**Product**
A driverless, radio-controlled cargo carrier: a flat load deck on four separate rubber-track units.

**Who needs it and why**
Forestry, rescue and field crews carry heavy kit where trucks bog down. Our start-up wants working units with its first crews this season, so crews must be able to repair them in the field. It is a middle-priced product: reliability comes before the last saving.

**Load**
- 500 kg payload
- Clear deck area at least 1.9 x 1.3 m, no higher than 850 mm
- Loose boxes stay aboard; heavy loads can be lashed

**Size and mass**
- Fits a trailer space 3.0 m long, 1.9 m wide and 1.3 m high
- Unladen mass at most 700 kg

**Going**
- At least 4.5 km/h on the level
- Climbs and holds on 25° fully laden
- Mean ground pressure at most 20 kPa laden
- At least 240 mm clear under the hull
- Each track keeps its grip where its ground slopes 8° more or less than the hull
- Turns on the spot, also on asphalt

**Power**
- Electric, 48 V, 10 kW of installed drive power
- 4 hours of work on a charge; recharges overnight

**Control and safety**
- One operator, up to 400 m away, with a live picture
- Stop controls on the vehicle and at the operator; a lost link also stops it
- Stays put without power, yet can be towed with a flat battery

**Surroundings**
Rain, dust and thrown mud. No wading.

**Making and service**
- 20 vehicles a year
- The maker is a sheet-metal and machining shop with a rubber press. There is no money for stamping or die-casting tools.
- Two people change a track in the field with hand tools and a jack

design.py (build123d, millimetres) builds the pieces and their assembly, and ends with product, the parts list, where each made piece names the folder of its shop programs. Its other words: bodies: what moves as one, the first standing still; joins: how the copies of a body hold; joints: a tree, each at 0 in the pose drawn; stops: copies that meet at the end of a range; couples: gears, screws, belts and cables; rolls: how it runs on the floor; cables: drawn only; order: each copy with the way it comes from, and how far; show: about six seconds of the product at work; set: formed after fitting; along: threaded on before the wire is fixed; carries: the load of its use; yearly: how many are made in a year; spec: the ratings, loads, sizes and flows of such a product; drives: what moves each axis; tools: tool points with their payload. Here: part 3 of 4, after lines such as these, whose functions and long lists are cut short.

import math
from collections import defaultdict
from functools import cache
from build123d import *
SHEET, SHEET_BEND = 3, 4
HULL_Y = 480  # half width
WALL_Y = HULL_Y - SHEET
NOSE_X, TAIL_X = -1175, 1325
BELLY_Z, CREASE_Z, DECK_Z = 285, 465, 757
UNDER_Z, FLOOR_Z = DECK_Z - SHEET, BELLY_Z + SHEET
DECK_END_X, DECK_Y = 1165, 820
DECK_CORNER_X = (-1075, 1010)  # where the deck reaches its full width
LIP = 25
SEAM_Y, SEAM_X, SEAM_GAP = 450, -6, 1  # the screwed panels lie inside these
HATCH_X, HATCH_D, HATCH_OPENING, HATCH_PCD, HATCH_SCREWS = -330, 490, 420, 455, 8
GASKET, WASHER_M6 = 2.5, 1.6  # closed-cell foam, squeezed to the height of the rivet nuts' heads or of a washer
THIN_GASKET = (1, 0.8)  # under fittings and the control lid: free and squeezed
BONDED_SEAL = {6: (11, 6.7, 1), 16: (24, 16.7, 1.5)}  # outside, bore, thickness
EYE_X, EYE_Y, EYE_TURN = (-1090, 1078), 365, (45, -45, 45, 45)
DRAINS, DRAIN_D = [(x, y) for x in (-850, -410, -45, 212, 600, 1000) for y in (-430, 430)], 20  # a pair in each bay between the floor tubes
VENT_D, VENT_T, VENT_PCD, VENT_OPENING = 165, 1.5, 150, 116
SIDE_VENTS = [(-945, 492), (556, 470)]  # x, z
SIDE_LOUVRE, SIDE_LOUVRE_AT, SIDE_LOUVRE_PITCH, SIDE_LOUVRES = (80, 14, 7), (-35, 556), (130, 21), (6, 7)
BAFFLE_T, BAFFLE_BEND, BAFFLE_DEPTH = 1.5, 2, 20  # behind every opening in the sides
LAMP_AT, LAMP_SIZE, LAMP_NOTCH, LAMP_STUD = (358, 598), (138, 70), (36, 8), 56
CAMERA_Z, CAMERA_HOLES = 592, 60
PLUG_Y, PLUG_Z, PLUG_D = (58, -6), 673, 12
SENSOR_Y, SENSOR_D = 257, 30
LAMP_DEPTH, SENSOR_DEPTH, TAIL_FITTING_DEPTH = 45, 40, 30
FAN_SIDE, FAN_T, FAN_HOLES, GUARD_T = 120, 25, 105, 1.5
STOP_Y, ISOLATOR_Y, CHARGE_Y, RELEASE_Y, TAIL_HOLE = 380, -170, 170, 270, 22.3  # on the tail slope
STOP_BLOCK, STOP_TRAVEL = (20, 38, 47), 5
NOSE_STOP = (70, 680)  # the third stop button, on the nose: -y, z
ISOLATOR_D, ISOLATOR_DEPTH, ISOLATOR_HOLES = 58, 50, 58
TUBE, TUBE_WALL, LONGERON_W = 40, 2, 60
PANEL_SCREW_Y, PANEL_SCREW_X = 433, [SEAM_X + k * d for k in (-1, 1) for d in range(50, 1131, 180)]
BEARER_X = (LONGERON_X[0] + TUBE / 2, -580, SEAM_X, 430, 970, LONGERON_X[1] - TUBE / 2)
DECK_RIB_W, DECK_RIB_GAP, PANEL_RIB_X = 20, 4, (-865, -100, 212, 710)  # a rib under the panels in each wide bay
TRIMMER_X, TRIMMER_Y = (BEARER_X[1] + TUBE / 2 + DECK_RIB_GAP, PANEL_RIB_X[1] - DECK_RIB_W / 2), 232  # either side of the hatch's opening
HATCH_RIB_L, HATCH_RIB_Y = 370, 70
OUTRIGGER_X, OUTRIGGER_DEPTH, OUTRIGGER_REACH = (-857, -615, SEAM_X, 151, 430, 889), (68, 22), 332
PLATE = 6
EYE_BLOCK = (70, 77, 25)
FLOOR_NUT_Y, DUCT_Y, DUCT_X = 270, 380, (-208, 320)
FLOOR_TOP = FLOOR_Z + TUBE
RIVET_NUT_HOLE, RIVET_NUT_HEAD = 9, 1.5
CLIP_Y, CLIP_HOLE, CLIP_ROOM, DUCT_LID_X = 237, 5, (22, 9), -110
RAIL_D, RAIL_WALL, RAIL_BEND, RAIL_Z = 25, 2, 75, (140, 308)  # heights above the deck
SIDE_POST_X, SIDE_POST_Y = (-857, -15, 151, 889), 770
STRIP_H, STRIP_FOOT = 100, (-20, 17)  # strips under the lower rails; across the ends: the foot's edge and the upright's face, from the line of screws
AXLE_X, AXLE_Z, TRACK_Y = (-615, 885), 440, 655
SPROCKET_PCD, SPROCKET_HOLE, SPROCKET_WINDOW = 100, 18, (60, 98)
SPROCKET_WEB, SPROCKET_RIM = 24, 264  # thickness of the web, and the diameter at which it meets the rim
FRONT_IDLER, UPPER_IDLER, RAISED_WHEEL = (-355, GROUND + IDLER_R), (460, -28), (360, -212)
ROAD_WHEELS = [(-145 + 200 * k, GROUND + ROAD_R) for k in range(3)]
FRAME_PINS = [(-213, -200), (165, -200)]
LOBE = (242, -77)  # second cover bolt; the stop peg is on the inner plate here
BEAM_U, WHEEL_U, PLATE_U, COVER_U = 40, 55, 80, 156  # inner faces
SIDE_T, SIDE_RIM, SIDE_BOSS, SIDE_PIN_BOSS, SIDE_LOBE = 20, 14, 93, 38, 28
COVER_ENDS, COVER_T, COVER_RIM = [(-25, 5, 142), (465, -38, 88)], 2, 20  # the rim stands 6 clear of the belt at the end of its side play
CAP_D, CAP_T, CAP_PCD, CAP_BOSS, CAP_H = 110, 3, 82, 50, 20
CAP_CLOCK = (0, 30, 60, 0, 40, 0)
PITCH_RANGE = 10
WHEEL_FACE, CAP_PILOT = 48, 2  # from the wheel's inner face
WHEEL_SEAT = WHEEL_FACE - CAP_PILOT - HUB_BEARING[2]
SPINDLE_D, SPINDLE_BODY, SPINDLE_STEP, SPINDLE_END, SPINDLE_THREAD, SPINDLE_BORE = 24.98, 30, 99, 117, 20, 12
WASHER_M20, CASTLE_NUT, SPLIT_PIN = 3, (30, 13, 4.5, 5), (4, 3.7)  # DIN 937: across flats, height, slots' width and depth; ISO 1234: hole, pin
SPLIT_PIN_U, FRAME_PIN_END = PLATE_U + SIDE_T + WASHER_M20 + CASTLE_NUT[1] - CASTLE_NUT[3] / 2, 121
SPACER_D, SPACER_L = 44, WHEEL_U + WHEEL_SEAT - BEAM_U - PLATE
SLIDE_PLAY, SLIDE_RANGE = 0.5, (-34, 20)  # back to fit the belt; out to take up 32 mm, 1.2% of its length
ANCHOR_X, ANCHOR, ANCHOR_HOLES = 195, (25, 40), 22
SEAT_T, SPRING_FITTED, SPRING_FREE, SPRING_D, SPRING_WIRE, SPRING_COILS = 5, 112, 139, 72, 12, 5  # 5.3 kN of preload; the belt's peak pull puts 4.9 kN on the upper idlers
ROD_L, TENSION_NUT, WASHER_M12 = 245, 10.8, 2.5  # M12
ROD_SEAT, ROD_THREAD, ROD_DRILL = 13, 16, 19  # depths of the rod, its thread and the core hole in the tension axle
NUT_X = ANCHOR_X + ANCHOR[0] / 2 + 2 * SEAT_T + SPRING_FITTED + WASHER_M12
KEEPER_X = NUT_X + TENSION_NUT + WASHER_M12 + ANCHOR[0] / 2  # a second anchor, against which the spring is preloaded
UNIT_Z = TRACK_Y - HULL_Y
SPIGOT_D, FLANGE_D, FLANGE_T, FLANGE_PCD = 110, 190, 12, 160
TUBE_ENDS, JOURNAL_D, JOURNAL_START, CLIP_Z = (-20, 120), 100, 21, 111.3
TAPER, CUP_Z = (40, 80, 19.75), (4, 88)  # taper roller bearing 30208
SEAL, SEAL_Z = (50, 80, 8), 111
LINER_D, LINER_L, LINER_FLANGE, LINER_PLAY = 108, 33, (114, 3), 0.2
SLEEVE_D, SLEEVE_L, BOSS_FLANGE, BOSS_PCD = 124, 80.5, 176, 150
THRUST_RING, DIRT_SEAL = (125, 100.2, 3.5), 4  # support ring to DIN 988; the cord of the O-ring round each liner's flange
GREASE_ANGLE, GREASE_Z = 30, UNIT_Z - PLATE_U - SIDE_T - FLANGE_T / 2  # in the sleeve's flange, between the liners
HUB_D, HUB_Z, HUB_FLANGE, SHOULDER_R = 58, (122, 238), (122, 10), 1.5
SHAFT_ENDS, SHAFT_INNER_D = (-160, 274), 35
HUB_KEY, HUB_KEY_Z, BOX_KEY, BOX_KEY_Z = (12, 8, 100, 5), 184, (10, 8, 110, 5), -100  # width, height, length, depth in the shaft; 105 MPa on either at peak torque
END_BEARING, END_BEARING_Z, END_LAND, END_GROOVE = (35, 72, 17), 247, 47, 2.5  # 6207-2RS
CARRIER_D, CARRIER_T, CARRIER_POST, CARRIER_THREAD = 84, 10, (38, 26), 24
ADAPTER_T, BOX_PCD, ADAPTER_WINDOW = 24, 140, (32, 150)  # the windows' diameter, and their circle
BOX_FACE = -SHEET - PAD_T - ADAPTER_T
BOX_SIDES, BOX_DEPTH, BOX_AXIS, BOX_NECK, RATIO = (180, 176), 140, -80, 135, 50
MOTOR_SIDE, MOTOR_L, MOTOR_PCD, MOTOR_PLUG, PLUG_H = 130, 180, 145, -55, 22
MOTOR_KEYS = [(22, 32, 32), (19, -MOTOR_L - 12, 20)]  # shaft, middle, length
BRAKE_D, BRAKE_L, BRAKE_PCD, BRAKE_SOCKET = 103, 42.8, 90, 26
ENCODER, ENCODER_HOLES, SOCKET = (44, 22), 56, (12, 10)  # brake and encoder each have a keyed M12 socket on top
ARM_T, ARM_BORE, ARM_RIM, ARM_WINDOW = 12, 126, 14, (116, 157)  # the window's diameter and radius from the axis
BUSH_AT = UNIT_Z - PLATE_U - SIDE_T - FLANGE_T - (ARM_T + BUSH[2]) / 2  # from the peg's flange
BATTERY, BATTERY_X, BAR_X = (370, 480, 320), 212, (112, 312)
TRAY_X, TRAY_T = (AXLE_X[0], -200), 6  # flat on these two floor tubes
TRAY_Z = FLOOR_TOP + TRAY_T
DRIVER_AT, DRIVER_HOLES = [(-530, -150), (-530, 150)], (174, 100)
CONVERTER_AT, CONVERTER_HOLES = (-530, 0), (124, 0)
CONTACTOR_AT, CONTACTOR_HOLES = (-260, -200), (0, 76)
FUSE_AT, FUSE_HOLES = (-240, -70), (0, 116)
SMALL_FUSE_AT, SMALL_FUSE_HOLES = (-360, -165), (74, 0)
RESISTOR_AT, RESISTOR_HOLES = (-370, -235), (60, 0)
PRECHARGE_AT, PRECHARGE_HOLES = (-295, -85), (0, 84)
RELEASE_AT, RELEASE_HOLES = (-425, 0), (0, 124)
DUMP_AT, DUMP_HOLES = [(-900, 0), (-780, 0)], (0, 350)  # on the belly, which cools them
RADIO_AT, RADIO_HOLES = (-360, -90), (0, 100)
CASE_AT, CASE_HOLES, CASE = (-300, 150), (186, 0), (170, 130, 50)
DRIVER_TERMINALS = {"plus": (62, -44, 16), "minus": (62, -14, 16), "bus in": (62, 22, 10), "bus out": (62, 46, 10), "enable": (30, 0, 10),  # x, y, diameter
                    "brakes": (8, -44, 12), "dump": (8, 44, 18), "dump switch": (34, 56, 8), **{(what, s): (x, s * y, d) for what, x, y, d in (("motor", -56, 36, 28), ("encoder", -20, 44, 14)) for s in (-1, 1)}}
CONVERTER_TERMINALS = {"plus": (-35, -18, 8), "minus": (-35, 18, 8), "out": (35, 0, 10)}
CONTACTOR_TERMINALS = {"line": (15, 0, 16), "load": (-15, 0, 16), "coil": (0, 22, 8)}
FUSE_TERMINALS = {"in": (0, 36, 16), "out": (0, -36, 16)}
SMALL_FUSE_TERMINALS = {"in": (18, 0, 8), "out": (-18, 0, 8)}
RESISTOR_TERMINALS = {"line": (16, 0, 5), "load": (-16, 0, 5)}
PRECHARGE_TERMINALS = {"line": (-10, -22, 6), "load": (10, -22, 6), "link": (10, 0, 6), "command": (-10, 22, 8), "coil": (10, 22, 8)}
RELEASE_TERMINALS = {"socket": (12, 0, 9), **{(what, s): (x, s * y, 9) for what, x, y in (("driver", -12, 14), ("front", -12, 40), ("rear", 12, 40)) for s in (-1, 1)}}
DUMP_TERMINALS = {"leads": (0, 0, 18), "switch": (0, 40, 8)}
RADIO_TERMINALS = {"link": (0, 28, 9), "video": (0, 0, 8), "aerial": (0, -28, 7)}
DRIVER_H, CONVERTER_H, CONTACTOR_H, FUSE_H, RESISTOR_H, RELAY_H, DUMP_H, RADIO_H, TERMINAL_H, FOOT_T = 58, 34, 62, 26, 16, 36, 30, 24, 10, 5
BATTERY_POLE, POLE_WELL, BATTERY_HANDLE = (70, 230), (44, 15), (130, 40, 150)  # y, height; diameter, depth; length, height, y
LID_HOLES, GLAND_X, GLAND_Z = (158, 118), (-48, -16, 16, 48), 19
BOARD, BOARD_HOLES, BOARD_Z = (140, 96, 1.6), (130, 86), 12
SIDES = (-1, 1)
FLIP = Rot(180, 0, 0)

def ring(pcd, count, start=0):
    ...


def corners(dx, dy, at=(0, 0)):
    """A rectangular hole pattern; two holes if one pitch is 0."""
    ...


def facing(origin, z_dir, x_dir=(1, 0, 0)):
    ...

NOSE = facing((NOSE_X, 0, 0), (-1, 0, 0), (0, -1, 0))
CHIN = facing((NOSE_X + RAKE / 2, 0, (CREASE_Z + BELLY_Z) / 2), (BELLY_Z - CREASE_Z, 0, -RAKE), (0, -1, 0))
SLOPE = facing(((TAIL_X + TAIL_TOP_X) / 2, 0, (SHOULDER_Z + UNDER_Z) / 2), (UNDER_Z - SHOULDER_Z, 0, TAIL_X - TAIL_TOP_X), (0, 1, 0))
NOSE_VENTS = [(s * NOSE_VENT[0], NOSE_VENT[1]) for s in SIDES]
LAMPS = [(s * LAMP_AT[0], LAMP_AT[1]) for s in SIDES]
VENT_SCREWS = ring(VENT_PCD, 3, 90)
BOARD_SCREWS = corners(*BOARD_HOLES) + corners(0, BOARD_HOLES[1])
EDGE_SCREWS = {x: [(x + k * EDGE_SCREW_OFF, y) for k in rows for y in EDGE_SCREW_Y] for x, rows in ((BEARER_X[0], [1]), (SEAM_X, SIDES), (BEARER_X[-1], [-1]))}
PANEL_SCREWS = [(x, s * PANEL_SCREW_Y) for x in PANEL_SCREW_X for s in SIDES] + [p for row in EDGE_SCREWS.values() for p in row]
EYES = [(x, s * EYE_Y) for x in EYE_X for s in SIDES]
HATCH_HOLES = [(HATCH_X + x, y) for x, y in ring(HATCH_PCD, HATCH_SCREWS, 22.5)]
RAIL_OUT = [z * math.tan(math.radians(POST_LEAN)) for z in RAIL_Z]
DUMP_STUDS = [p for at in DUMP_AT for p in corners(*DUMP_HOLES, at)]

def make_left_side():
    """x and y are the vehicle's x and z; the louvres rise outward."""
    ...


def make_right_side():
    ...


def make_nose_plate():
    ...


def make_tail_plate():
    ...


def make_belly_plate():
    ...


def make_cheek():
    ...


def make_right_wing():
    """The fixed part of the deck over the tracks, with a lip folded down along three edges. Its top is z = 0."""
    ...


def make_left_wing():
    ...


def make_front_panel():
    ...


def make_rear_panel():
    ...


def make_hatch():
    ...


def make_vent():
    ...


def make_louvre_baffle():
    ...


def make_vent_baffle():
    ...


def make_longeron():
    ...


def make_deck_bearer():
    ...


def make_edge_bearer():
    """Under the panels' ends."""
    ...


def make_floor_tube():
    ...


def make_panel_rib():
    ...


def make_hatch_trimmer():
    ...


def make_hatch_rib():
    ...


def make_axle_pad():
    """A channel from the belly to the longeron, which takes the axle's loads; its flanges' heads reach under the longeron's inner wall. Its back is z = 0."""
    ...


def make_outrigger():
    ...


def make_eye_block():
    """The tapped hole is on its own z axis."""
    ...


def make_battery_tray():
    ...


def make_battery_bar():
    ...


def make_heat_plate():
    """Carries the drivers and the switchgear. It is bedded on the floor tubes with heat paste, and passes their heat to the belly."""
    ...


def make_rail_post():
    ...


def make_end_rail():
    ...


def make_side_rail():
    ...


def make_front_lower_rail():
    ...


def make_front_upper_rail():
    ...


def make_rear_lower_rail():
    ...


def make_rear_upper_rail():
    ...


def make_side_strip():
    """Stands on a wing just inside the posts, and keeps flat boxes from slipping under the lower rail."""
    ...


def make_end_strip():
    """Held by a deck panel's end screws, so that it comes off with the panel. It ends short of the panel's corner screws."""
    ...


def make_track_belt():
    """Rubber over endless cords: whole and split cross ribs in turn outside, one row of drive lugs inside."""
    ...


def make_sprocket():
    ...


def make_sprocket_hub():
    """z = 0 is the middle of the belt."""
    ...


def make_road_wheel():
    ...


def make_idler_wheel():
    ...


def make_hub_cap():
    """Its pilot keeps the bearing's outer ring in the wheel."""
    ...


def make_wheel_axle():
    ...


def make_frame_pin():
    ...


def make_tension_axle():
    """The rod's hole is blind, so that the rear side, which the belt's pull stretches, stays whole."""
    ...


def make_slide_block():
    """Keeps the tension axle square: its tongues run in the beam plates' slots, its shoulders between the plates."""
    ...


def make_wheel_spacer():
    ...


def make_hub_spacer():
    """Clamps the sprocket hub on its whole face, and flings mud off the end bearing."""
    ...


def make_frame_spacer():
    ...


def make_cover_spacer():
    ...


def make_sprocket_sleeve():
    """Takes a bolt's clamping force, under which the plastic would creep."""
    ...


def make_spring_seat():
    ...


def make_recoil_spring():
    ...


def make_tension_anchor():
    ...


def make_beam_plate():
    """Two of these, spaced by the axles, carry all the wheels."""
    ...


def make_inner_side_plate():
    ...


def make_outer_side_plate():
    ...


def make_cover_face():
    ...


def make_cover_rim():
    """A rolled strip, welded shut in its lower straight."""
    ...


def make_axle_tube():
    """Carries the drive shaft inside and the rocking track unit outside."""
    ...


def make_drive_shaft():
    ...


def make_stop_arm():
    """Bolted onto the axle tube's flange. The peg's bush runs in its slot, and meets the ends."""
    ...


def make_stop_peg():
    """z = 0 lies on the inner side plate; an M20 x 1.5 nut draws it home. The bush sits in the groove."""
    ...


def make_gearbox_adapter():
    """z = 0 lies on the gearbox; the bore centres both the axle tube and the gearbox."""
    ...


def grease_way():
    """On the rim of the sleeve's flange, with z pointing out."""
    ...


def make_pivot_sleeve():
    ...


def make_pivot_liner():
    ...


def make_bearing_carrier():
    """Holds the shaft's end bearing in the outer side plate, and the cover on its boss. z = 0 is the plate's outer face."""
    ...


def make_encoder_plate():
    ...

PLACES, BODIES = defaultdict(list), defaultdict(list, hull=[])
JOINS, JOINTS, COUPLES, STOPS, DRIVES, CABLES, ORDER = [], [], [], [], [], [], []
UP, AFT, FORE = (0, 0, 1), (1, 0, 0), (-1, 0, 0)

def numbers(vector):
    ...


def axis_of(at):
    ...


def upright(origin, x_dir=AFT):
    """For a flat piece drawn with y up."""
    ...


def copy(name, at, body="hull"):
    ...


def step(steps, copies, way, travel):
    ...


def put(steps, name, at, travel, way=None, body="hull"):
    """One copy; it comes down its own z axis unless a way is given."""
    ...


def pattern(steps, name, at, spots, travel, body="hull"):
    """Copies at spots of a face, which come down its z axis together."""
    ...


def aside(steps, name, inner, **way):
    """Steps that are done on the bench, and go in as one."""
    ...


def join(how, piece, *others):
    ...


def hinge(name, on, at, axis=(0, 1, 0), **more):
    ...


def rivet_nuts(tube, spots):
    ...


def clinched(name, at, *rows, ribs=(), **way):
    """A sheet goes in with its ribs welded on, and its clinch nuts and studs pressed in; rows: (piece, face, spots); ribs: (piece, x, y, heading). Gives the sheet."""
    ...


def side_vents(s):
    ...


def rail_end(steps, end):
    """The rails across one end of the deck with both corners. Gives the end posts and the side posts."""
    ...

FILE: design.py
def weld_hull():
    """MIG-welded in a jig, then painted. Gives the nose plate."""
    behind = Pos(0, 0, -SHEET)
    belly = clinched("Belly plate", Pos(0, 0, BELLY_Z), ("Stud M5x16", Pos(0, 0, BELLY_Z) * FLIP, [(x, -y) for x, y in DUMP_STUDS]), **{"from": UP, "travel": 10})
    floor = {x: put(ORDER, "Floor tube", facing((x, 0, FLOOR_TOP), UP, (0, 1, 0)), 50) for x in (*TRAY_X, *BAR_X, AXLE_X[1])}
    sides = {s: clinched(name, upright((0, s * WALL_Y, 0)), *(("Clinch nut M4", at * behind, VENT_SCREWS) for at in side_vents(s)), **{"from": (0, s, 0), "travel": 30})
             for s, name in zip(SIDES, ("Left side", "Right side"))}
    nose = clinched("Nose plate", Location(), *(("Clinch nut M4", NOSE * Pos(*p) * behind, VENT_SCREWS) for p in NOSE_VENTS),
                    ("Clinch nut M5", NOSE * behind, corners(CAMERA_HOLES, CAMERA_HOLES, (0, CAMERA_Z))),
                    *(("Stud M4x35", NOSE, corners(FAN_HOLES, FAN_HOLES, p)) for p in NOSE_VENTS), *(("Stud M4x12", NOSE, corners(0, 2 * LAMP_STUD, p)) for p in LAMPS), **{"from": FORE, "travel": 250})
    tail = clinched("Tail plate", Location(), ("Clinch nut M5", SLOPE * behind, corners(ISOLATOR_HOLES, ISOLATOR_HOLES, (ISOLATOR_Y, 0))), **{"from": AFT, "travel": 250})
    join("weld", belly, *floor.values(), *sides.values(), nose, tail)
    join("weld", put(ORDER, "Battery tray", Pos(BATTERY_X, 0, FLOOR_TOP), 500), *(floor[x] for x in BAR_X))
    longerons, wings, rails, rear = {}, {}, [], []
    for s in SIDES:
        pads = [put(ORDER, "Axle pad", facing((x, s * WALL_Y, AXLE_Z), (0, s, 0), (-s, 0, 0)), 500, UP) for x in AXLE_X]
        baffles = [put(ORDER, piece, facing((x, s * (WALL_Y - BAFFLE_DEPTH), z), (0, s, 0), (-s, 0, 0)), 30, (0, -s, 0))
                   for piece, (x, z) in (("Louvre baffle", SIDE_LOUVRE_AT), *(("Vent baffle", p) for p in SIDE_VENTS))]
        longerons[s] = put(ORDER, "Longeron", facing((SEAM_X, s * (WALL_Y - LONGERON_W / 2), UNDER_Z), UP, (s, 0, 0)), 50)
        join("weld", sides[s], nose, tail, longerons[s], *floor.values(), *pads, *baffles)
        for x, pad in zip(AXLE_X, pads):
            join("weld", pad, floor[x], longerons[s], belly)
    bearers = [put(ORDER, "Edge bearer", facing((x, 0, UNDER_Z), UP, (0, 1, 0)), 50) if x in EDGE_SCREWS else
               put(ORDER, "Deck bearer", facing((x, 0, UNDER_Z - TUBE), (0, 0, -1), (0, 1, 0)), 50, UP) for x in BEARER_X]
    join("weld", nose, bearers[0], *longerons.values())
    join("weld", tail, bearers[-1], *longerons.values())
    for s, name in zip(SIDES, ("Left wing", "Right wing")):
        join("weld", longerons[s], *bearers)
        for end, x in enumerate(EYE_X):
            at = facing((x, s * EYE_Y, UNDER_Z + RIVET_NUT_HEAD - EYE_BLOCK[2] / 2), (0, 0, -s * SIDES[end]), (-SIDES[end], 0, 0))
            join("weld", put(ORDER, "Eye block", at, 50, UP), longerons[s], bearers[-end])
        gussets = [put(ORDER, "Outrigger", upright((x, s * HULL_Y, UNDER_Z), (0, s, 0)), 20, (0, s, 0)) for x in OUTRIGGER_X]
        wings[s] = put(ORDER, name, Pos(0, 0, DECK_Z), 40)
        strip = put(ORDER, "Side strip", facing((0, 0, DECK_Z + STRIP_H / 2), (0, 0, s)), 40, UP)
        along = Vector(DECK_CORNER_X[0] - NOSE_X, s * (DECK_Y - HULL_Y)).normalized()
        inward = Vector(s * along.Y, -s * along.X)
        cheek = put(ORDER, "Cheek", upright(Vector(NOSE_X, s * HULL_Y, DECK_Z - LIP) + inward * SHEET / 2, along), 20, numbers(-inward))
        join("weld", sides[s], cheek, *gussets)
        join("weld", wings[s], sides[s], longerons[s], cheek, strip, *gussets)
    front_posts, first = rail_end(rails, 0)
    rear_posts, last = rail_end(rear, 1)
    for s in SIDES:
        tubes = step(rails, [copy("Side rail", Pos(0, s * (SIDE_POST_Y + out), DECK_Z + z)) for out, z in zip(RAIL_OUT, RAIL_Z)], AFT, 20)
        middle = [put(rails, "Rail post", upright((x, s * SIDE_POST_Y, DECK_Z), (0, s, 0)), 950, AFT) for x in SIDE_POST_X[1:3]]
        for tube in tubes:
            join("weld", tube, first[s], *middle, last[s])
        join("weld", wings[s], front_posts[s], first[s], *middle, last[s], rear_posts[s])
    aside(rails, "rear rail", rear, **{"from": AFT, "travel": 20})
    aside(ORDER, "railing", rails, **{"from": UP, "travel": 20})
    for x, tube in floor.items():
        if x != AXLE_X[1]:
            rivet_nuts(tube, [(x, s * FLOOR_NUT_Y, FLOOR_TOP) for s in SIDES])
    for s in SIDES:
        rivet_nuts(longerons[s], [(x, s * PANEL_SCREW_Y, UNDER_Z) for x in PANEL_SCREW_X])
    for x, spots in EDGE_SCREWS.items():
        rivet_nuts(bearers[BEARER_X.index(x)], [(*p, UNDER_Z) for p in spots])
    for plug in pattern(ORDER, "Drain plug", Pos(0, 0, BELLY_Z) * FLIP, [(x, -y) for x, y in DRAINS], 15):
        join("snap", plug, belly)
    for clip in pattern(ORDER, "Cable clip", Pos(BEARER_X[1], 0, UNDER_Z - TUBE) * FLIP, corners(0, 2 * CLIP_Y), 15):
        join("snap", clip, bearers[1])
    return nose


def fit_axle(name, x, s):
    """The axle tube with its bearings and shaft from outside; gearbox, motor, brake and encoder from inside. Gives the shaft and the stop arm."""
    drive, rotor, out = f"{name} drive", f"{name} rotor", (0, s, 0)
    z = lambda along: facing((x, s * (HULL_Y + along), AXLE_Z), out)
    key = lambda at, size: at * facing((size[0], 0, size[1]), AFT if size[0] > 0 else FORE, UP)
    cartridge, geared = [], []
    tube = put(cartridge, "Axle tube", z(0), 10)
    for at in (z(CUP_Z[1]), z(CUP_Z[0]) * FLIP):
        cup, cone = step(cartridge, [copy("Taper cup", at), copy("Taper cone", at, drive)], axis_of(at), 40)
        join("press", cup, tube)
        if at.position == z(CUP_Z[1]).position:
            shaft = put(cartridge, "Drive shaft", z(0), 295, body=drive)
        join("press", cone, shaft)
    put(cartridge, "Bearing nut", z(CUP_Z[0] - TAPER[2]) * FLIP, 150, body=drive)
    join("press", put(cartridge, "Shaft seal", z(SEAL_Z + SEAL[2]) * FLIP, 180, out), tube)
    for piece, size, at, seat in (("Gearbox key", BOX_KEY, BOX_KEY_Z, SHAFT_INNER_D), ("Hub key", HUB_KEY, HUB_KEY_Z, TAPER[0])):
        join("press", put(cartridge, piece, key(z(0), (seat / 2 - size[3], at)), 10, body=drive), shaft)
    put(cartridge, "O-ring", z(-SHEET / 2), 170, (0, -s, 0))
    aside(ORDER, f"{name} axle", cartridge, **{"from": out, "travel": 175})

    face = facing((x - BOX_NECK, s * (HULL_Y + BOX_FACE + BOX_AXIS), AXLE_Z), AFT, UP)
    back = facing(face.position - Vector(MOTOR_L, 0, 0), FORE, (0, 1, 0))
    _, output, pinion = step(geared, [copy("Gearbox case", z(BOX_FACE)), copy("Gearbox output", z(BOX_FACE), drive), copy("Gearbox input", face, rotor)], out, 10)
    put(geared, "Gearbox adapter", z(BOX_FACE), 10)
    pattern(geared, "Cap screw M10x30", z(BOX_FACE + ADAPTER_T - 11), ring(BOX_PCD, 4, 45), 45)
    motor = []
    stator, armature = step(motor, [copy("Motor stator", face), copy("Motor rotor", face, rotor)], FORE, 10)
    for piece, (d, at, _) in zip(("Motor key", "Brake key"), MOTOR_KEYS):
        join("press", put(motor, piece, key(face, (3.5 - d / 2, at)), 10, body=rotor), armature)
    aside(geared, f"{name} motor", motor, **{"from": FORE, "travel": 60})
    pattern(geared, "Cap screw M8x25", face * Pos(0, 0, -12) * FLIP, ring(MOTOR_PCD, 4, 45), 205)
    step(geared, [copy("Brake body", back), copy("Brake disc", back, rotor)], FORE, 75)
    put(geared, "Encoder plate", back * Pos(0, 0, BRAKE_L), 25)
    end = back * Pos(0, 0, BRAKE_L + PLATE)
    pattern(geared, "Cap screw M5x60", end, ring(BRAKE_PCD, 3, 90), 70)
    join("press", step(geared, [copy("Encoder body", end), copy("Encoder hub", end, rotor)], FORE, 25)[1], armature)
    pattern(geared, "Button screw M4x8", end * Pos(0, 0, 3), corners(ENCODER_HOLES, 0), 30)
    shift = -95 if x == AXLE_X[0] else -40  # clear of the deck bearer
    aside(ORDER, f"{name} geared motor", geared, path=[[0, -s * 156, 0], [shift, 0, 0], [0, 0, 450]])
    arm = put(ORDER, "Stop arm", upright(z(FLANGE_T + ARM_T / 2).position), 280, out)
    pattern(ORDER, "Washer M12", z(FLANGE_T + ARM_T), ring(FLANGE_PCD, 8, 22.5), 10)
    pattern(ORDER, "Hex bolt M12x60", z(FLANGE_T + ARM_T + WASHER_M12), ring(FLANGE_PCD, 8, 22.5), 65)

    hinge(drive, "hull", z(0))
    hinge(rotor, "hull", face, AFT)
    COUPLES.append({"follows": rotor, "drive": drive, "ratio": s * RATIO, "between": [pinion, output], "unit": True})
    # 6 N m at 4000 rpm through 50:1 at 90%; the driver's current limit holds the peak to the gearbox's 550 N m; 80 rpm on 15 x 74.6 mm of belt is 5.4 km/h
    DRIVES.append({"joint": drive, "by": [stator, armature], "rated": 270, "peak": 550, "speed": 480, "brake": True})
    return shaft, arm


def fit_wheel(steps, name, kind, at, on, clock):
    """A wheel on its bearing, with spacer, washer, nut and cap; at: the wheel's inner face."""
    bench, face = [], at * Rot(0, 0, clock)
    put(steps, "Wheel spacer", at * Pos(0, 0, WHEEL_SEAT - SPACER_L), 75, body=on)
    rim = put(bench, f"{kind} wheel", face, 10, body=name)
    rubber = copy(f"{kind} tyre", face, name)
    bench.append({"put": [rubber], "in_place": "poured"})  # pressed and cured onto the wheel in a mould
    seat = at * Pos(0, 0, WHEEL_SEAT)
    outer, _ = step(bench, [copy("Wheel bearing outer ring", seat, name), copy("Wheel bearing inner ring", seat, on)], axis_of(at), 50)
    join("overmould", rubber, rim)
    join("press", outer, rim)
    aside(steps, name, bench, **{"from": axis_of(at), "travel": 65})
    put(steps, "Washer M20", at * Pos(0, 0, WHEEL_FACE - CAP_PILOT), 20, body=on)
    put(steps, "Axle nut", at * Pos(0, 0, WHEEL_FACE - CAP_PILOT + WASHER_M20), 20, body=on)
    put(steps, "Hub cap", face * Pos(0, 0, WHEEL_FACE), 20, body=name)
    pattern(steps, "Cap screw M8x16", face * Pos(0, 0, WHEEL_FACE + CAP_T), ring(CAP_PCD, 3), 20, name)
    hinge(name, on, at)
    return rubber


def fit_track_unit(name, x, s, shaft, arm):
    unit, drive, slide, nut_body = (f"{name} {what}" for what in ("pitch", "drive", "tension", "tension nut"))
    out, inward = (0, s, 0), (0, -s, 0)
    at = lambda p, u, way=1: facing((x + p[0], s * (TRACK_Y + way * u), AXLE_Z + p[1]), (0, s * way, 0))
    flat = lambda u, p=(0, 0): upright(at(p, u).position)
    z = lambda along: at((0, 0), along - UNIT_Z)
    outer_face = PLATE_U + SIDE_T

    pivot = []
    clocked = Rot(0, 0, -2 * GREASE_ANGLE * (s > 0))  # the nipple points up on both sides
    sleeve = put(pivot, "Pivot sleeve", z(JOURNAL_START + LINER_FLANGE[1]) * clocked, 10, body=unit)
    put(pivot, "Grease nipple", z(GREASE_Z) * clocked * grease_way(), 15, body=unit)
    put(pivot, "Inner side plate", flat(-PLATE_U - SIDE_T / 2), 45, out, unit)
    for liner in (z(JOURNAL_START), z(JOURNAL_START + 2 * LINER_FLANGE[1] + SLEEVE_L) * FLIP):
        join("press", put(pivot, "Pivot liner", liner, 40, axis_of(liner * FLIP), unit), sleeve)
        put(pivot, "Dirt seal", liner * Pos(0, 0, LINER_FLANGE[1] / 2), 10, axis_of(liner * FLIP), unit)
    pattern(pivot, "Cap screw M10x30", at((0, 0), outer_face + FLANGE_T, -1), ring(BOSS_PCD, 6), 70, unit)
    put(pivot, "Stop peg", at(LOBE, outer_face, -1), 40, body=unit)
    put(pivot, "Washer M20", at(LOBE, -PLATE_U), 20, body=unit)
    put(pivot, "Axle nut", at(LOBE, WASHER_M20 - PLATE_U), 20, body=unit)
    bush = put(pivot, "Stop bush", at(LOBE, outer_face + BUSH_AT, -1), 30, body=unit)  # stretched over the peg's lip
    aside(ORDER, f"{name} pivot", pivot, **{"from": out, "travel": 300})
    put(ORDER, "Thrust ring", z(CLIP_Z - THRUST_RING[2]), 180)
    join("snap", put(ORDER, "Circlip", z(CLIP_Z), 180), f"Axle tube-{len(PLACES['Circlip'])}")

    wheel = []
    put(wheel, "Sprocket hub", at((0, 0), 0), 10, body=drive)
    sprocket = put(wheel, "Sprocket", flat(0), 110, out, drive)
    pattern(wheel, "Sprocket sleeve", at((0, 0), -SPROCKET_WEB / 2), ring(SPROCKET_PCD, 6), 80, drive)
    pattern(wheel, "Large washer", at((0, 0), SPROCKET_WEB / 2), ring(SPROCKET_PCD, 6), 55, drive)
    pattern(wheel, "Hex bolt M10x40", at((0, 0), SPROCKET_WEB / 2 + 2.5), ring(SPROCKET_PCD, 6), 90, drive)
    aside(ORDER, f"{name} sprocket", wheel, **{"from": out, "travel": 170})
    put(ORDER, "Hub spacer", z(HUB_Z[1]), 45, body=drive)
    _, inner = step(ORDER, [copy("End bearing outer ring", z(END_BEARING_Z), unit), copy("End bearing inner ring", z(END_BEARING_Z), drive)], out, 40)
    join("press", inner, shaft)
    put(ORDER, "Shaft nut", z(END_BEARING_Z + END_BEARING[2]), 20, body=drive)

    beam, tensioner = [], []
    inner_plate = put(beam, "Beam plate", flat(-BEAM_U - PLATE / 2), 10, out, unit)
    step(beam, [copy("Wheel axle", at(p, 0), unit) for p in (FRONT_IDLER, *ROAD_WHEELS, RAISED_WHEEL)] + [copy("Frame pin", at(p, 0) * Rot(0, 0, 90), unit) for p in FRAME_PINS], out, 90)
    push = lambda along: facing(at((along, UPPER_IDLER[1]), 0).position, AFT, UP)
    spring_x, anchors = ANCHOR_X + ANCHOR[0] / 2 + SEAT_T, [(at_x, UPPER_IDLER[1]) for at_x in (ANCHOR_X, KEEPER_X)]
    block = put(tensioner, "Slide block", flat(0, UPPER_IDLER), 10, out, slide)
    axle = put(tensioner, "Tension axle", at(UPPER_IDLER, 0), 170, body=slide)
    rod = put(tensioner, "Tension rod", push(UPPER_IDLER[0] - SPINDLE_BODY / 2 + ROD_SEAT), 60, FORE, slide)
    join("glue", rod, axle)  # thread locker
    put(tensioner, "Tension anchor", flat(0, anchors[1]), 165, FORE, unit)
    put(tensioner, "Washer M12", push(NUT_X + TENSION_NUT), 150, FORE, unit)
    nut = put(tensioner, "Tension nut", push(NUT_X), 150, FORE, nut_body)  # the spring's preload on its two washers keeps it set
    put(tensioner, "Washer M12", push(NUT_X - WASHER_M12), 130, FORE, unit)
    put(tensioner, "Spring seat", push(NUT_X - WASHER_M12) * FLIP, 130, FORE, unit)
    put(tensioner, "Recoil spring", push(spring_x), 125, FORE, unit)
    put(tensioner, "Spring seat", push(spring_x - SEAT_T), 70, FORE, unit)
    put(tensioner, "Tension anchor", flat(0, anchors[0]), 50, FORE, unit)  # a press holds the spring closed until the anchors are screwed on
    aside(beam, f"{name} tensioner", tensioner, **{"from": out, "travel": 90})
    put(beam, "Beam plate", flat(BEAM_U + PLATE / 2), 90, out, unit)
    tyres = []
    stations = [("front idler", "Idler", FRONT_IDLER), *((f"road wheel {k}", "Road", p) for k, p in enumerate(ROAD_WHEELS, 1)), ("raised wheel", "Road", RAISED_WHEEL), ("upper idler", "Idler", UPPER_IDLER)]
    for way, side in zip(SIDES, ("inner", "outer")):
        for p in anchors:
            pattern(beam, "Button screw M8x20", at(p, BEAM_U + PLATE, way), corners(0, ANCHOR_HOLES), 25, unit)
        for (station, kind, p), clock in zip(stations, CAP_CLOCK):
            sliding = p == UPPER_IDLER
            title = f"{name} {side} {station}"
            tyres.append((title, fit_wheel(beam, title, kind, at(p, WHEEL_U + SLIDE_PLAY * sliding, way), slide if sliding else unit, clock)))
        step(beam, [copy("Frame spacer", at(p, BEAM_U + PLATE, way), unit) for p in FRAME_PINS], (0, s * way, 0), 75)
    aside(ORDER, f"{name} beam", beam, **{"from": out, "travel": 260})
    cured = []
    cord, belt = put(cured, "Belt cord", flat(0), 10, out, unit), copy("Track belt", flat(0), unit)
    cured.append({"put": [belt], "in_place": "poured"})  # pressed and cured round its cords
    join("overmould", belt, cord)
    aside(ORDER, f"{name} belt", cured, in_place="wound")

    put(ORDER, "Outer side plate", flat(PLATE_U + SIDE_T / 2), 50, out, unit)
    for way in SIDES:
        step(ORDER, [copy("Washer M20", at(p, outer_face, way), unit) for p in FRAME_PINS], (0, s * way, 0), 25)
        step(ORDER, [copy("Castle nut", at(p, outer_face + WASHER_M20, way), unit) for p in FRAME_PINS], (0, s * way, 0), 25)
        step(ORDER, [copy("Split pin", Pos(at(p, SPLIT_PIN_U, way).position) * Pos(0, 0, CASTLE_NUT[0] / 2), unit) for p in FRAME_PINS], UP, 45)
    put(ORDER, "Bearing carrier", at((0, 0), outer_face), 40, body=unit)
    pattern(ORDER, "Cap screw M10x30", at((0, 0), outer_face + CARRIER_T), ring(BOSS_PCD, 6), 35, unit)
    put(ORDER, "Cover spacer", at(LOBE, outer_face), 10, body=unit)
    cover = []
    join("weld", put(cover, "Cover face", flat(COVER_U + COVER_T / 2), 10, out, unit), put(cover, "Cover rim", flat(COVER_U - COVER_RIM / 2), 10, inward, unit))
    aside(ORDER, f"{name} cover", cover, **{"from": out, "travel": 30})
    for p, bolt in (((0, 0), "Hex bolt M12x25"), (LOBE, "Hex bolt M12x80")):
        put(ORDER, "Washer M12", at(p, COVER_U + COVER_T), 10, body=unit)
        put(ORDER, bolt, at(p, COVER_U + COVER_T + WASHER_M12), 85, body=unit)

    hinge(unit, "hull", z(0), range=[-PITCH_RANGE, PITCH_RANGE], holds_by="load")  # it follows the ground
    STOPS.extend({"joint": unit, "at": angle, "between": [bush, arm]} for angle in (-PITCH_RANGE, PITCH_RANGE))
    turns = 360 / 1.75  # degrees of the M12 nut for a millimetre
    hinge(nut_body, unit, push(NUT_X), AFT, range=[-SLIDE_RANGE[1] * turns, -SLIDE_RANGE[0] * turns])
    JOINTS.append({"name": slide, "type": "slide", "on": unit, "moves": slide, "at": numbers(at(UPPER_IDLER, 0).position), "axis": list(AFT), "range": list(SLIDE_RANGE)})
    STOPS.extend({"joint": slide, "at": end, "between": [block, inner_plate]} for end in SLIDE_RANGE)
    COUPLES.append({"follows": slide, "drive": nut_body, "ratio": -1 / turns, "between": [rod, nut]})
    COUPLES.extend({"follows": title, "drive": drive, "between": [rubber, sprocket], "belt": belt} for title, rubber in tyres)


def fit_vent(at):
    put(ORDER, "Vent", at, 10)
    pattern(ORDER, "Button screw M4x8", at * Pos(0, 0, VENT_T), VENT_SCREWS, 10)


def fit_nose(nose):
    inside = lambda at, depth=0: at * Pos(0, 0, -SHEET - depth) * FLIP
    for p in NOSE_VENTS:
        at = NOSE * Pos(*p)
        put(ORDER, "Fan guard", inside(at), 40)
        step(ORDER, [copy("Fan frame", inside(at, GUARD_T)), copy("Fan rotor", inside(at, GUARD_T))], AFT, 40)
        pattern(ORDER, "Lock nut M4", inside(at, GUARD_T + FAN_T), corners(FAN_HOLES, FAN_HOLES), 15)
        put(ORDER, "Filter mat", inside(at) * FLIP, 10)
        fit_vent(at)
    for p in LAMPS:
        at = NOSE * Pos(*p)
        ORDER.append({"put": [copy("Lamp housing", at), copy("Lamp lens", at), copy("Lamp gasket", at)], "path": [[190, 0, 0], [0, p[0] / 4, 0], [0, 0, 250]]})
        pattern(ORDER, "Lock nut M4", inside(at, THIN_GASKET[1] + 3), corners(0, 2 * LAMP_STUD), 15)
    put(ORDER, "Camera gasket", NOSE * Pos(0, CAMERA_Z), 10)
    put(ORDER, "Camera", NOSE * Pos(0, CAMERA_Z, THIN_GASKET[1]), 25)
    pattern(ORDER, "Button screw M5x12", NOSE * Pos(0, CAMERA_Z, THIN_GASKET[1] + FOOT_T), corners(CAMERA_HOLES, CAMERA_HOLES), 30)
    for plug in pattern(ORDER, "Blanking plug", NOSE, [(-y, PLUG_Z) for y in PLUG_Y], 15):
        join("snap", plug, nose)
    at = NOSE * Pos(*NOSE_STOP)
    pair = step(ORDER, [copy("Stop button", at), copy("Stop head", at, "nose stop")], FORE, 35)
    for piece in (copy("Panel nut", inside(at)), copy("Stop contacts", at)):
        ORDER.append({"put": [piece], "path": [[190, 0, 0], [0, 0, 250]]})
    JOINTS.append({"name": "nose stop", "type": "slide", "on": "hull", "moves": "nose stop", "at": numbers(at.position), "axis": list(FORE), "range": [-STOP_TRAVEL, 0], "holds_by": pair})
    for y in corners(2 * SENSOR_Y, 0):
        at = CHIN * Pos(*y)
        put(ORDER, "Sensor washer", at, 10)
        put(ORDER, "Range sensor", at, 50)
        put(ORDER, "Sensor nut", inside(at), 45)


def fit_tail():
    """Stop buttons, isolator, aerial, and the sockets for charging and for releasing the brakes."""
    out = axis_of(SLOPE)
    from_inside = lambda piece, y: ORDER.append({"put": [piece], "path": [numbers(Vector(out) * -45), [-170, -y / 4, 0], [0, 0, 250]]})
    for y, name in ((-STOP_Y, "left stop"), (STOP_Y, "right stop")):
        at = SLOPE * Pos(y, 0)
        pair = step(ORDER, [copy("Stop button", at), copy("Stop head", at, name)], out, 35)
        from_inside(copy("Panel nut", at * Pos(0, 0, -SHEET) * FLIP), y)
        from_inside(copy("Stop contacts", at), y)
        JOINTS.append({"name": name, "type": "slide", "on": "hull", "moves": name, "at": numbers(at.position), "axis": out, "range": [-STOP_TRAVEL, 0], "holds_by": pair})
    for y, name in ((0, "Aerial"), (CHARGE_Y, "Charging socket"), (RELEASE_Y, "Release socket")):
        put(ORDER, name, SLOPE * Pos(y, 0), 35)
        from_inside(copy("Panel nut", SLOPE * Pos(y, 0, -SHEET) * FLIP), y)
    put(ORDER, "Isolator gasket", SLOPE * Pos(ISOLATOR_Y, 0), 10)
    at = SLOPE * Pos(ISOLATOR_Y, 0, THIN_GASKET[1])
    pair = step(ORDER, [copy("Isolator body", at), copy("Isolator knob", at, "isolator")], out, 60)
    pattern(ORDER, "Button screw M5x12", at * Pos(0, 0, FOOT_T), corners(ISOLATOR_HOLES, ISOLATOR_HOLES), 35)
    hinge("isolator", "hull", at, out, range=[0, 90], holds_by=pair)

def fit_electrics():
    tray = []
    put(tray, "Heat plate", Pos(0, 0, TRAY_Z - TRAY_T), 10)
    for name, p, holes in (*(("Motor driver", p, DRIVER_HOLES) for p in DRIVER_AT), ("Converter", CONVERTER_AT, CONVERTER_HOLES), ("Contactor", CONTACTOR_AT, CONTACTOR_HOLES), ("Main fuse", FUSE_AT, FUSE_HOLES),
                           ("Small fuse", SMALL_FUSE_AT, SMALL_FUSE_HOLES), ("Precharge resistor", RESISTOR_AT, RESISTOR_HOLES), ("Precharge relay", PRECHARGE_AT, PRECHARGE_HOLES),
                           ("Release relay", RELEASE_AT, RELEASE_HOLES), ("Radio", RADIO_AT, RADIO_HOLES), ("Control case", CASE_AT, CASE_HOLES)):
        put(tray, name, Pos(*p, TRAY_Z), 80)
        pattern(tray, "Button screw M5x10", Pos(*p, TRAY_Z + FOOT_T), corners(*holes), 80)
    case = Pos(*CASE_AT, TRAY_Z)
    put(tray, "Control board", case * Pos(0, 0, BOARD_Z), 50)
    pattern(tray, "Button screw M3x8", case * Pos(0, 0, BOARD_Z + BOARD[2]), BOARD_SCREWS, 50)
    for s in SIDES:
        pattern(tray, "Cable gland", case * facing((0, s * CASE[1] / 2, GLAND_Z), (0, s, 0)), [(x, 0) for x in GLAND_X], 10)
    put(tray, "Control gasket", case * Pos(0, 0, CASE[2]), 10)
    put(tray, "Control lid", case * Pos(0, 0, CASE[2] + THIN_GASKET[1]), 10)
    pattern(tray, "Button screw M4x10", case * Pos(0, 0, CASE[2] + THIN_GASKET[1] + 3), corners(*LID_HOLES), 15)
    aside(ORDER, "electrics", tray, path=[[0, 0, 230], [110, 0, 0], [0, 0, 260]])
    for name, z in (("Large washer M6", TRAY_Z), ("Button screw M6x20", TRAY_Z + WASHER_M6)):
        pattern(ORDER, name, Pos(sum(TRAY_X) / 2, 0, z), corners(TRAY_X[1] - TRAY_X[0], 2 * FLOOR_NUT_Y), 25)
    pattern(ORDER, "Dump resistor", Pos(0, 0, FLOOR_Z), DUMP_AT, 500)
    pattern(ORDER, "Nut M5", Pos(0, 0, FLOOR_Z + FOOT_T), DUMP_STUDS, 45)
    for s in SIDES:
        duct, lid = (copy(name, Pos(0, s * DUCT_Y, FLOOR_TOP)) for name in ("Cable duct", "Duct lid"))
        lowered = [[0, 0, 260], [-349, 0, 0], [0, 0, 260]]
        ORDER.append({"put": [duct], "path": lowered})
        pattern(ORDER, "Duct screw", Pos(0, s * DUCT_Y, FLOOR_TOP + 2), [(TRAY_X[1], 0), (BAR_X[1], 0)], 50)
        ORDER.append({"put": [lid], "path": lowered})  # once the cables lie in the duct
        join("snap", lid, duct)


def sealed_screws(name, z, spots):
    pattern(ORDER, "Bonded seal M6", Pos(0, 0, z), spots, 10)
    pattern(ORDER, name, Pos(0, 0, z + BONDED_SEAL[6][2]), spots, 25)


def close_deck():
    put(ORDER, "Battery", Pos(BATTERY_X, 0, FLOOR_TOP + SHEET), 450)
    for x in BAR_X:
        top, spots = Pos(x, 0, FLOOR_TOP + SHEET + BATTERY[2]), corners(0, 2 * FLOOR_NUT_Y)
        pattern(ORDER, "Battery rod", top * Pos(0, 0, 15), spots, 450)
        put(ORDER, "Battery bar", top, 130)
        pattern(ORDER, "Washer M6", top * Pos(0, 0, SHEET), spots, 30)
        pattern(ORDER, "Lock nut M6", top * Pos(0, 0, SHEET + WASHER_M6), spots, 30)  # 1.5 kN a rod
    put(ORDER, "Deck gasket", Pos(0, 0, UNDER_Z), 20)
    seat = UNDER_Z + RIVET_NUT_HEAD
    ribs = [("Panel rib", x, 0, 90) for x in PANEL_RIB_X] + [("Hatch trimmer", sum(TRIMMER_X) / 2, s * TRIMMER_Y, 0) for s in SIDES]
    clinched("Front panel", Pos(0, 0, seat), ("Clinch nut M6", Pos(0, 0, seat), HATCH_HOLES), ribs=[rib for rib in ribs if rib[1] < SEAM_X], path=[[0, 0, 60], [150, 0, 0], [0, 0, 320]])
    clinched("Rear panel", Pos(0, 0, seat), ribs=[rib for rib in ribs if rib[1] > SEAM_X], path=[[0, 0, 60], [-150, 0, 0], [0, 0, 320]])
    ends = [(BEARER_X[0], FORE, AFT), (BEARER_X[-1], AFT, FORE)]
    strip_screws = [p for x, _, _ in ends for p in EDGE_SCREWS[x]]
    sealed_screws("Button screw M6x20", seat + SHEET, [p for p in PANEL_SCREWS if p not in strip_screws])
    pattern(ORDER, "Bonded seal M6", Pos(0, 0, seat + SHEET), strip_screws, 10)  # a seal on either side of the strip's foot
    for x, out, inward in ends:
        put(ORDER, "End strip", facing((EDGE_SCREWS[x][0][0], 0, seat + SHEET + BONDED_SEAL[6][2]), UP, inward), 60, out)
    sealed_screws("Button screw M6x20", seat + 2 * SHEET + BONDED_SEAL[6][2], strip_screws)
    pattern(ORDER, "Bonded seal M16", Pos(0, 0, seat + SHEET), EYES, 10)
    step(ORDER, [copy("Eye bolt", Pos(x, y, seat + SHEET + BONDED_SEAL[16][2]) * Rot(0, 0, turn)) for (x, y), turn in zip(EYES, EYE_TURN)], UP, 30)
    put(ORDER, "Hatch gasket", Pos(HATCH_X, 0, seat + SHEET + (WASHER_M6 - GASKET) / 2), 10)  # at its free thickness, in the middle of its gap
    pattern(ORDER, "Washer M6", Pos(0, 0, seat + SHEET), HATCH_HOLES, 10)
    clinched("Hatch", Pos(HATCH_X, 0, seat + SHEET + WASHER_M6), ribs=[("Hatch rib", 0, s * HATCH_RIB_Y, 0) for s in SIDES], **{"from": UP, "travel": 50})
    sealed_screws("Button screw M6x16", seat + 2 * SHEET + WASHER_M6, HATCH_HOLES)


CORNERS = [(f"{end} {side}", x, s) for end, x in zip(("front", "rear"), AXLE_X) for side, s in zip(("left", "right"), SIDES)]
NOSE_PLATE = weld_hull()
AXLES = [fit_axle(*corner) for corner in CORNERS]
fit_electrics()
fit_nose(NOSE_PLATE)
fit_tail()
for vent in side_vents(-1) + side_vents(1):
    fit_vent(vent)
for corner, axle_parts in zip(CORNERS, AXLES):
    fit_track_unit(*corner, *axle_parts)
close_deck()


# ---- Cables. All stay inside the hull; none passes a joint.
RED, DARK, GREY, ORANGE = "red rubber", "black rubber", "grey rubber", "orange rubber"
DUCT_Z = (FLOOR_TOP + 13, FLOOR_TOP + 28)  # two layers in a duct
CLIP_CABLE_Z = UNDER_Z - TUBE - 6


def cable(d, finish, *points):
    """Straight runs between the points, bent at 3.5 diameters."""
    spots = [Vector(p) for p in points]
    ways = [(b - a).normalized() for a, b in zip(spots, spots[1:])]
    through = [(spots[0], ways[0])]
    for here, before, after in zip(spots[1:], ways, ways[1:]):
        leg = 3.5 * d * math.tan(math.radians(before.get_angle(after)) / 2)
        through += [(here - before * leg, before), (here + after * leg, after)]
    through.append((spots[-1], ways[-1]))
    CABLES.append({"d": d, "finish": finish, "through": [["hull", numbers(at), numbers(way)] for at, way in through]})


def riser(at, terminal, height, top):
    """From a terminal of a unit on the heat plate straight up to the level top."""
    x, y = at[0] + terminal[0], at[1] + terminal[1]
    return [(x, y, TRAY_Z + height + TERMINAL_H), (x, y, top)]


def lead(at, x, depth, length):
    """Straight back from a fitting in a panel."""
    return [(at * Pos(x, 0, -depth - more)).position for more in (0, length)]


def outlet(s, k, top, out=28):
    """From terminal block k on one edge of the control board, through its gland, up to the level top."""
    x, z = CASE_AT[0] + GLAND_X[k], TRAY_Z + GLAND_Z
    y = CASE_AT[1] + s * (CASE[1] / 2 + 22 + out)
    return [(x, CASE_AT[1] + s * (BOARD[1] / 2 - 2), z), (x, y, z), (x, y, top)]


def duct(s, lane, layer, top, past):
    """Down from the level top into one of the floor ducts, and out of its rear end."""
    y, z = s * (DUCT_Y + lane), DUCT_Z[layer]
    return [(DUCT_X[0] - 70, y, top), (DUCT_X[0] + 70, y, z), (DUCT_X[1] + past, y, z)]


def to_tail(y, depth, layer):
    """Along the floor between the rear motors, and up to a fitting on the tail slope."""
    end, back = lead(SLOPE, y, depth, 1)
    foot = end + (back - end) * ((DUCT_Z[layer] - end.Z) / (back - end).Z)
    return [(AXLE_X[1] - 200, y, DUCT_Z[layer]), foot, end]


def through_clip(y):
    """Forward through a clip under the deck bearer above the front axle."""
    return [(BEARER_X[1] + more, y, CLIP_CABLE_Z) for more in (60, -40)]


def lay_cables():
    driver = lambda s, name, top: riser(DRIVER_AT[s > 0], DRIVER_TERMINALS[name], DRIVER_H, top)
    contactor = lambda name, top: riser(CONTACTOR_AT, CONTACTOR_TERMINALS[name], CONTACTOR_H, top)
    converter = lambda name, top: riser(CONVERTER_AT, CONVERTER_TERMINALS[name], CONVERTER_H, top)
    fuse = lambda name, top: riser(FUSE_AT, FUSE_TERMINALS[name], FUSE_H, top)
    small_fuse = lambda name, top: riser(SMALL_FUSE_AT, SMALL_FUSE_TERMINALS[name], FUSE_H, top)
    resistor = lambda name, top: riser(RESISTOR_AT, RESISTOR_TERMINALS[name], RESISTOR_H, top)
    radio = lambda name, top: riser(RADIO_AT, RADIO_TERMINALS[name], RADIO_H, top)
    precharge = lambda name, top: riser(PRECHARGE_AT, PRECHARGE_TERMINALS[name], RELAY_H, top)
    release = lambda name, top: riser(RELEASE_AT, RELEASE_TERMINALS[name], RELAY_H, top)
    pole_z = FLOOR_TOP + SHEET + BATTERY_POLE[1]
    pole = lambda way, y, out: [(BATTERY_X + way * (BATTERY[0] / 2 - POLE_WELL[1] + TERMINAL_H + more), y, pole_z) for more in (0, out)]

    # Power: battery, fuse, isolator, contactor, drivers
    cable(15, RED, *pole(-1, -BATTERY_POLE[0], 95), *fuse("in", pole_z)[::-1])
    cable(15, RED, *fuse("out", 500), *duct(-1, 1, 0, 500, 170), *to_tail(ISOLATOR_Y + 18, ISOLATOR_DEPTH, 0))
    cable(15, RED, *contactor("line", 470), *duct(-1, 18, 0, 470, 180), *to_tail(ISOLATOR_Y - 18, ISOLATOR_DEPTH, 0))
    for s, top, at in zip(SIDES, (450, 475), DUMP_AT):
        cable(11, RED, *contactor("load", top), *driver(s, "plus", top)[::-1])
        cable(11, DARK, *pole(-1, BATTERY_POLE[0], 95), *driver(s, "minus", 630)[::-1])
        cable(14, ORANGE, *driver(s, "dump", top + 15), (*at, top + 15), (*at, FLOOR_Z + DUMP_H + TERMINAL_H))
        switch = (at[0], at[1] + DUMP_TERMINALS["switch"][1])
        cable(4, GREY, *driver(s, "dump switch", top + 30), (*switch, top + 30), (*switch, FLOOR_Z + DUMP_H + TERMINAL_H))
    cable(4, RED, *contactor("line", 432), *small_fuse("in", 432)[::-1])
    cable(3, RED, *small_fuse("out", 400), *precharge("line", 400)[::-1])
    cable(3, RED, *precharge("load", 395), (RESISTOR_AT[0] + 60, PRECHARGE_AT[1] - 60, 395), *resistor("line", 395)[::-1])
    cable(3, RED, *contactor("load", 420), *resistor("load", 420)[::-1])
    cable(3, RED, *contactor("load", 426), *precharge("link", 426)[::-1])
    cable(4, RED, *small_fuse("out", 455), (DRIVER_AT[0][0] + 95, -70, 455), *converter("plus", 455)[::-1])
    cable(4, DARK, *driver(1, "minus", 425), *converter("minus", 425)[::-1])
    cable(10, ORANGE, *pole(1, CHARGE_Y, 500), *lead(SLOPE, CHARGE_Y, TAIL_FITTING_DEPTH, 140)[::-1])

    # Motors, brakes and encoders: each driver serves one side
    for s in SIDES:
        y = s * (HULL_Y + BOX_FACE + BOX_AXIS)
        cable(7, GREY, *driver(s, "brakes", 440), *release(("driver", s), 440)[::-1])
        for name, d, finish, back, high, top, lane, layer, over in (("motor", 20, ORANGE, -MOTOR_PLUG, MOTOR_SIDE / 2 + PLUG_H, 620, -17, 0, 560),
                                                                    ("brake", 5, GREY, MOTOR_L + BRAKE_SOCKET, BRAKE_D / 2 + SOCKET[1], 560, 10, 1, 515),
                                                                    ("encoder", 6, GREY, MOTOR_L + BRAKE_L + PLATE + ENCODER[1] / 2, ENCODER[0] / 2 + SOCKET[1], 540, 0, 1, 535)):
            front, rear = ([(x - BOX_NECK - back, y, z) for z in (top, AXLE_Z + high)] for x in AXLE_X)
            starts = (release(("front", s), top), release(("rear", s), over)) if name == "brake" else (driver(s, (name, -s), top), driver(s, (name, s), over))
            cable(d, finish, *starts[0], *front)
            run = duct(s, lane, layer, over, 50 - 20 * layer)
            cable(d, finish, *starts[1], *run, (run[-1][0] + 70, run[-1][1], top), *rear)
    cable(6, GREY, *release("socket", 490), *duct(1, 20, 1, 490, 190), *to_tail(RELEASE_Y, TAIL_FITTING_DEPTH, 1))

    # From the control board
    cable(5, GREY, *outlet(-1, 0, 400), *radio("link", 400)[::-1])
    cable(5, RED, *outlet(-1, 1, 415), *converter("out", 415)[::-1])
    cable(5, GREY, *outlet(-1, 2, 440), *precharge("command", 440)[::-1])
    cable(5, GREY, *precharge("coil", 445), *contactor("coil", 445)[::-1])
    for s, top in zip(SIDES, (488, 510)):
        cable(4, "yellow rubber", *contactor("coil", top), *driver(s, "enable", top)[::-1])
    cable(5, GREY, *outlet(-1, 3, 500), *driver(-1, "bus out", 500)[::-1])
    cable(5, GREY, *driver(-1, "bus in", 435), (DRIVER_AT[0][0] + 110, 60, 435), *driver(1, "bus in", 435)[::-1])
    for k, (fittings, depth) in enumerate((([CHIN * Pos(y, 0) for y in (-SENSOR_Y, SENSOR_Y)], SENSOR_DEPTH), ([NOSE * Pos(*p) for p in NOSE_VENTS], SHEET + GUARD_T + FAN_T), ([NOSE * Pos(*p) for p in LAMPS], LAMP_DEPTH))):
        right, left = fittings
        cable(5, DARK, *outlet(1, k, CLIP_CABLE_Z, 20 + 14 * k), *through_clip(CLIP_Y + 6 * (k - 1)), *lead(right, -6, depth, 40 + 10 * k)[::-1])
        cable(5, DARK, *lead(right, 6, depth, 40 + 10 * k), *lead(left, 0, depth, 40 + 10 * k)[::-1])
    cable(5, "yellow rubber", *outlet(1, 3, 440), *duct(1, 18, 0, 440, 170), (AXLE_X[1] - 250, 240, DUCT_Z[0]), (AXLE_X[1] + 150, 240, DUCT_Z[0]), *lead(SLOPE, STOP_Y, STOP_BLOCK[2], 60)[::-1])
    cable(5, "yellow rubber", *lead(SLOPE * Pos(0, 12), STOP_Y, STOP_BLOCK[2], 40), *lead(SLOPE * Pos(0, 12), -STOP_Y, STOP_BLOCK[2], 40)[::-1])
    # The nose button breaks the loop where it enters the precharge relay
    cable(5, "yellow rubber", *precharge("command", 450), (BEARER_X[1] + 160, -CLIP_Y - 6, CLIP_CABLE_Z), *through_clip(-CLIP_Y - 6), *lead(NOSE * Pos(*NOSE_STOP), 0, STOP_BLOCK[2], 60)[::-1])

    # Radio
    cable(5, DARK, *radio("aerial", 545), (DUCT_X[0] - 20, 0, 545), *duct(1, 1, 0, 480, 150), *to_tail(0, TAIL_FITTING_DEPTH, 0))
    cable(5, DARK, *radio("video", 580), (BEARER_X[1] + 160, -CLIP_Y, CLIP_CABLE_Z), *through_clip(-CLIP_Y), *lead(NOSE * Pos(0, CAMERA_Z), 0, 20, 150)[::-1])


lay_cables()

if __name__ == "__main__":
    assembly = Compound(children=[
        *[at * make_left_side() for at in PLACES["Left side"]],  # Left side
        *[at * make_right_side() for at in PLACES["Right side"]],  # Right side
        *[at * make_nose_plate() for at in PLACES["Nose plate"]],  # Nose plate
        *[at * make_tail_plate() for at in PLACES["Tail plate"]],  # Tail plate
        *[at * make_belly_plate() for at in PLACES["Belly plate"]],  # Belly plate
        *[at * make_cheek() for at in PLACES["Cheek"]],  # Cheek
        *[at * make_left_wing() for at in PLACES["Left wing"]],  # Left wing
        *[at * make_right_wing() for at in PLACES["Right wing"]],  # Right wing
        *[at * make_front_panel() for at in PLACES["Front panel"]],  # Front panel
        *[at * make_rear_panel() for at in PLACES["Rear panel"]],  # Rear panel
        *[at * make_hatch() for at in PLACES["Hatch"]],  # Hatch
        *[at * make_vent() for at in PLACES["Vent"]],  # Vent
        *[at * make_louvre_baffle() for at in PLACES["Louvre baffle"]],  # Louvre baffle
        *[at * make_vent_baffle() for at in PLACES["Vent baffle"]],  # Vent baffle
        *[at * make_axle_pad() for at in PLACES["Axle pad"]],  # Axle pad
        *[at * make_outrigger() for at in PLACES["Outrigger"]],  # Outrigger
        *[at * make_battery_tray() for at in PLACES["Battery tray"]],  # Battery tray
        *[at * make_rail_post() for at in PLACES["Rail post"]],  # Rail post
        *[at * make_end_rail() for at in PLACES["End rail"]],  # End rail
        *[at * make_side_rail() for at in PLACES["Side rail"]],  # Side rail
        *[at * make_front_lower_rail() for at in PLACES["Front lower rail"]],  # Front lower rail
        *[at * make_front_upper_rail() for at in PLACES["Front upper rail"]],  # Front upper rail
        *[at * make_rear_lower_rail() for at in PLACES["Rear lower rail"]],  # Rear lower rail
        *[at * make_rear_upper_rail() for at in PLACES["Rear upper rail"]],  # Rear upper rail
        *[at * make_side_strip() for at in PLACES["Side strip"]],  # Side strip
        *[at * make_end_strip() for at in PLACES["End strip"]],  # End strip
        *[at * make_cover_face() for at in PLACES["Cover face"]],  # Cover face
        *[at * make_cover_rim() for at in PLACES["Cover rim"]],  # Cover rim
        *[at * make_longeron() for at in PLACES["Longeron"]],  # Longeron
        *[at * make_deck_bearer() for at in PLACES["Deck bearer"]],  # Deck bearer
        *[at * make_edge_bearer() for at in PLACES["Edge bearer"]],  # Edge bearer
        *[at * make_floor_tube() for at in PLACES["Floor tube"]],  # Floor tube
        *[at * make_panel_rib() for at in PLACES["Panel rib"]],  # Panel rib
        *[at * make_hatch_trimmer() for at in PLACES["Hatch trimmer"]],  # Hatch trimmer
        *[at * make_hatch_rib() for at in PLACES["Hatch rib"]],  # Hatch rib
        *[at * make_eye_block() for at in PLACES["Eye block"]],  # Eye block
        *[at * make_beam_plate() for at in PLACES["Beam plate"]],  # Beam plate
        *[at * make_inner_side_plate() for at in PLACES["Inner side plate"]],  # Inner side plate
        *[at * make_outer_side_plate() for at in PLACES["Outer side plate"]],  # Outer side plate
        *[at * make_stop_arm() for at in PLACES["Stop arm"]],  # Stop arm
        *[at * make_frame_spacer() for at in PLACES["Frame spacer"]],  # Frame spacer
        *[at * make_pivot_sleeve() for at in PLACES["Pivot sleeve"]],  # Pivot sleeve
        *[at * make_bearing_carrier() for at in PLACES["Bearing carrier"]],  # Bearing carrier
        *[at * make_battery_bar() for at in PLACES["Battery bar"]],  # Battery bar
        *[at * make_heat_plate() for at in PLACES["Heat plate"]],  # Heat plate
        *[at * make_encoder_plate() for at in PLACES["Encoder plate"]],  # Encoder plate
        *[at * make_gearbox_adapter() for at in PLACES["Gearbox adapter"]],  # Gearbox adapter
        *[at * make_sprocket_hub() for at in PLACES["Sprocket hub"]],  # Sprocket hub
        *[at * make_sprocket_sleeve() for at in PLACES["Sprocket sleeve"]],  # Sprocket sleeve
        *[at * make_wheel_spacer() for at in PLACES["Wheel spacer"]],  # Wheel spacer
        *[at * make_hub_spacer() for at in PLACES["Hub spacer"]],  # Hub spacer
        *[at * make_cover_spacer() for at in PLACES["Cover spacer"]],  # Cover spacer
        *[at * make_spring_seat() for at in PLACES["Spring seat"]],  # Spring seat
        *[at * make_tension_anchor() for at in PLACES["Tension anchor"]],  # Tension anchor
        *[at * make_hub_cap() for at in PLACES["Hub cap"]],  # Hub cap
        *[at * make_road_wheel() for at in PLACES["Road wheel"]],  # Road wheel
        *[at * make_idler_wheel() for at in PLACES["Idler wheel"]],  # Idler wheel
        *[at * make_axle_tube() for at in PLACES["Axle tube"]],  # Axle tube
        *[at * make_drive_shaft() for at in PLACES["Drive shaft"]],  # Drive shaft
        *[at * make_wheel_axle() for at in PLACES["Wheel axle"]],  # Wheel axle
        *[at * make_frame_pin() for at in PLACES["Frame pin"]],  # Frame pin
        *[at * make_tension_axle() for at in PLACES["Tension axle"]],  # Tension axle
        *[at * make_stop_peg() for at in PLACES["Stop peg"]],  # Stop peg
        *[at * make_recoil_spring() for at in PLACES["Recoil spring"]],  # Recoil spring
        *[at * make_pivot_liner() for at in PLACES["Pivot liner"]],  # Pivot liner
        *[at * make_slide_block() for at in PLACES["Slide block"]],  # Slide block
        *[at * make_sprocket() for at in PLACES["Sprocket"]],  # Sprocket
        *[at * make_track_belt() for at in PLACES["Track belt"]],  # Track belt
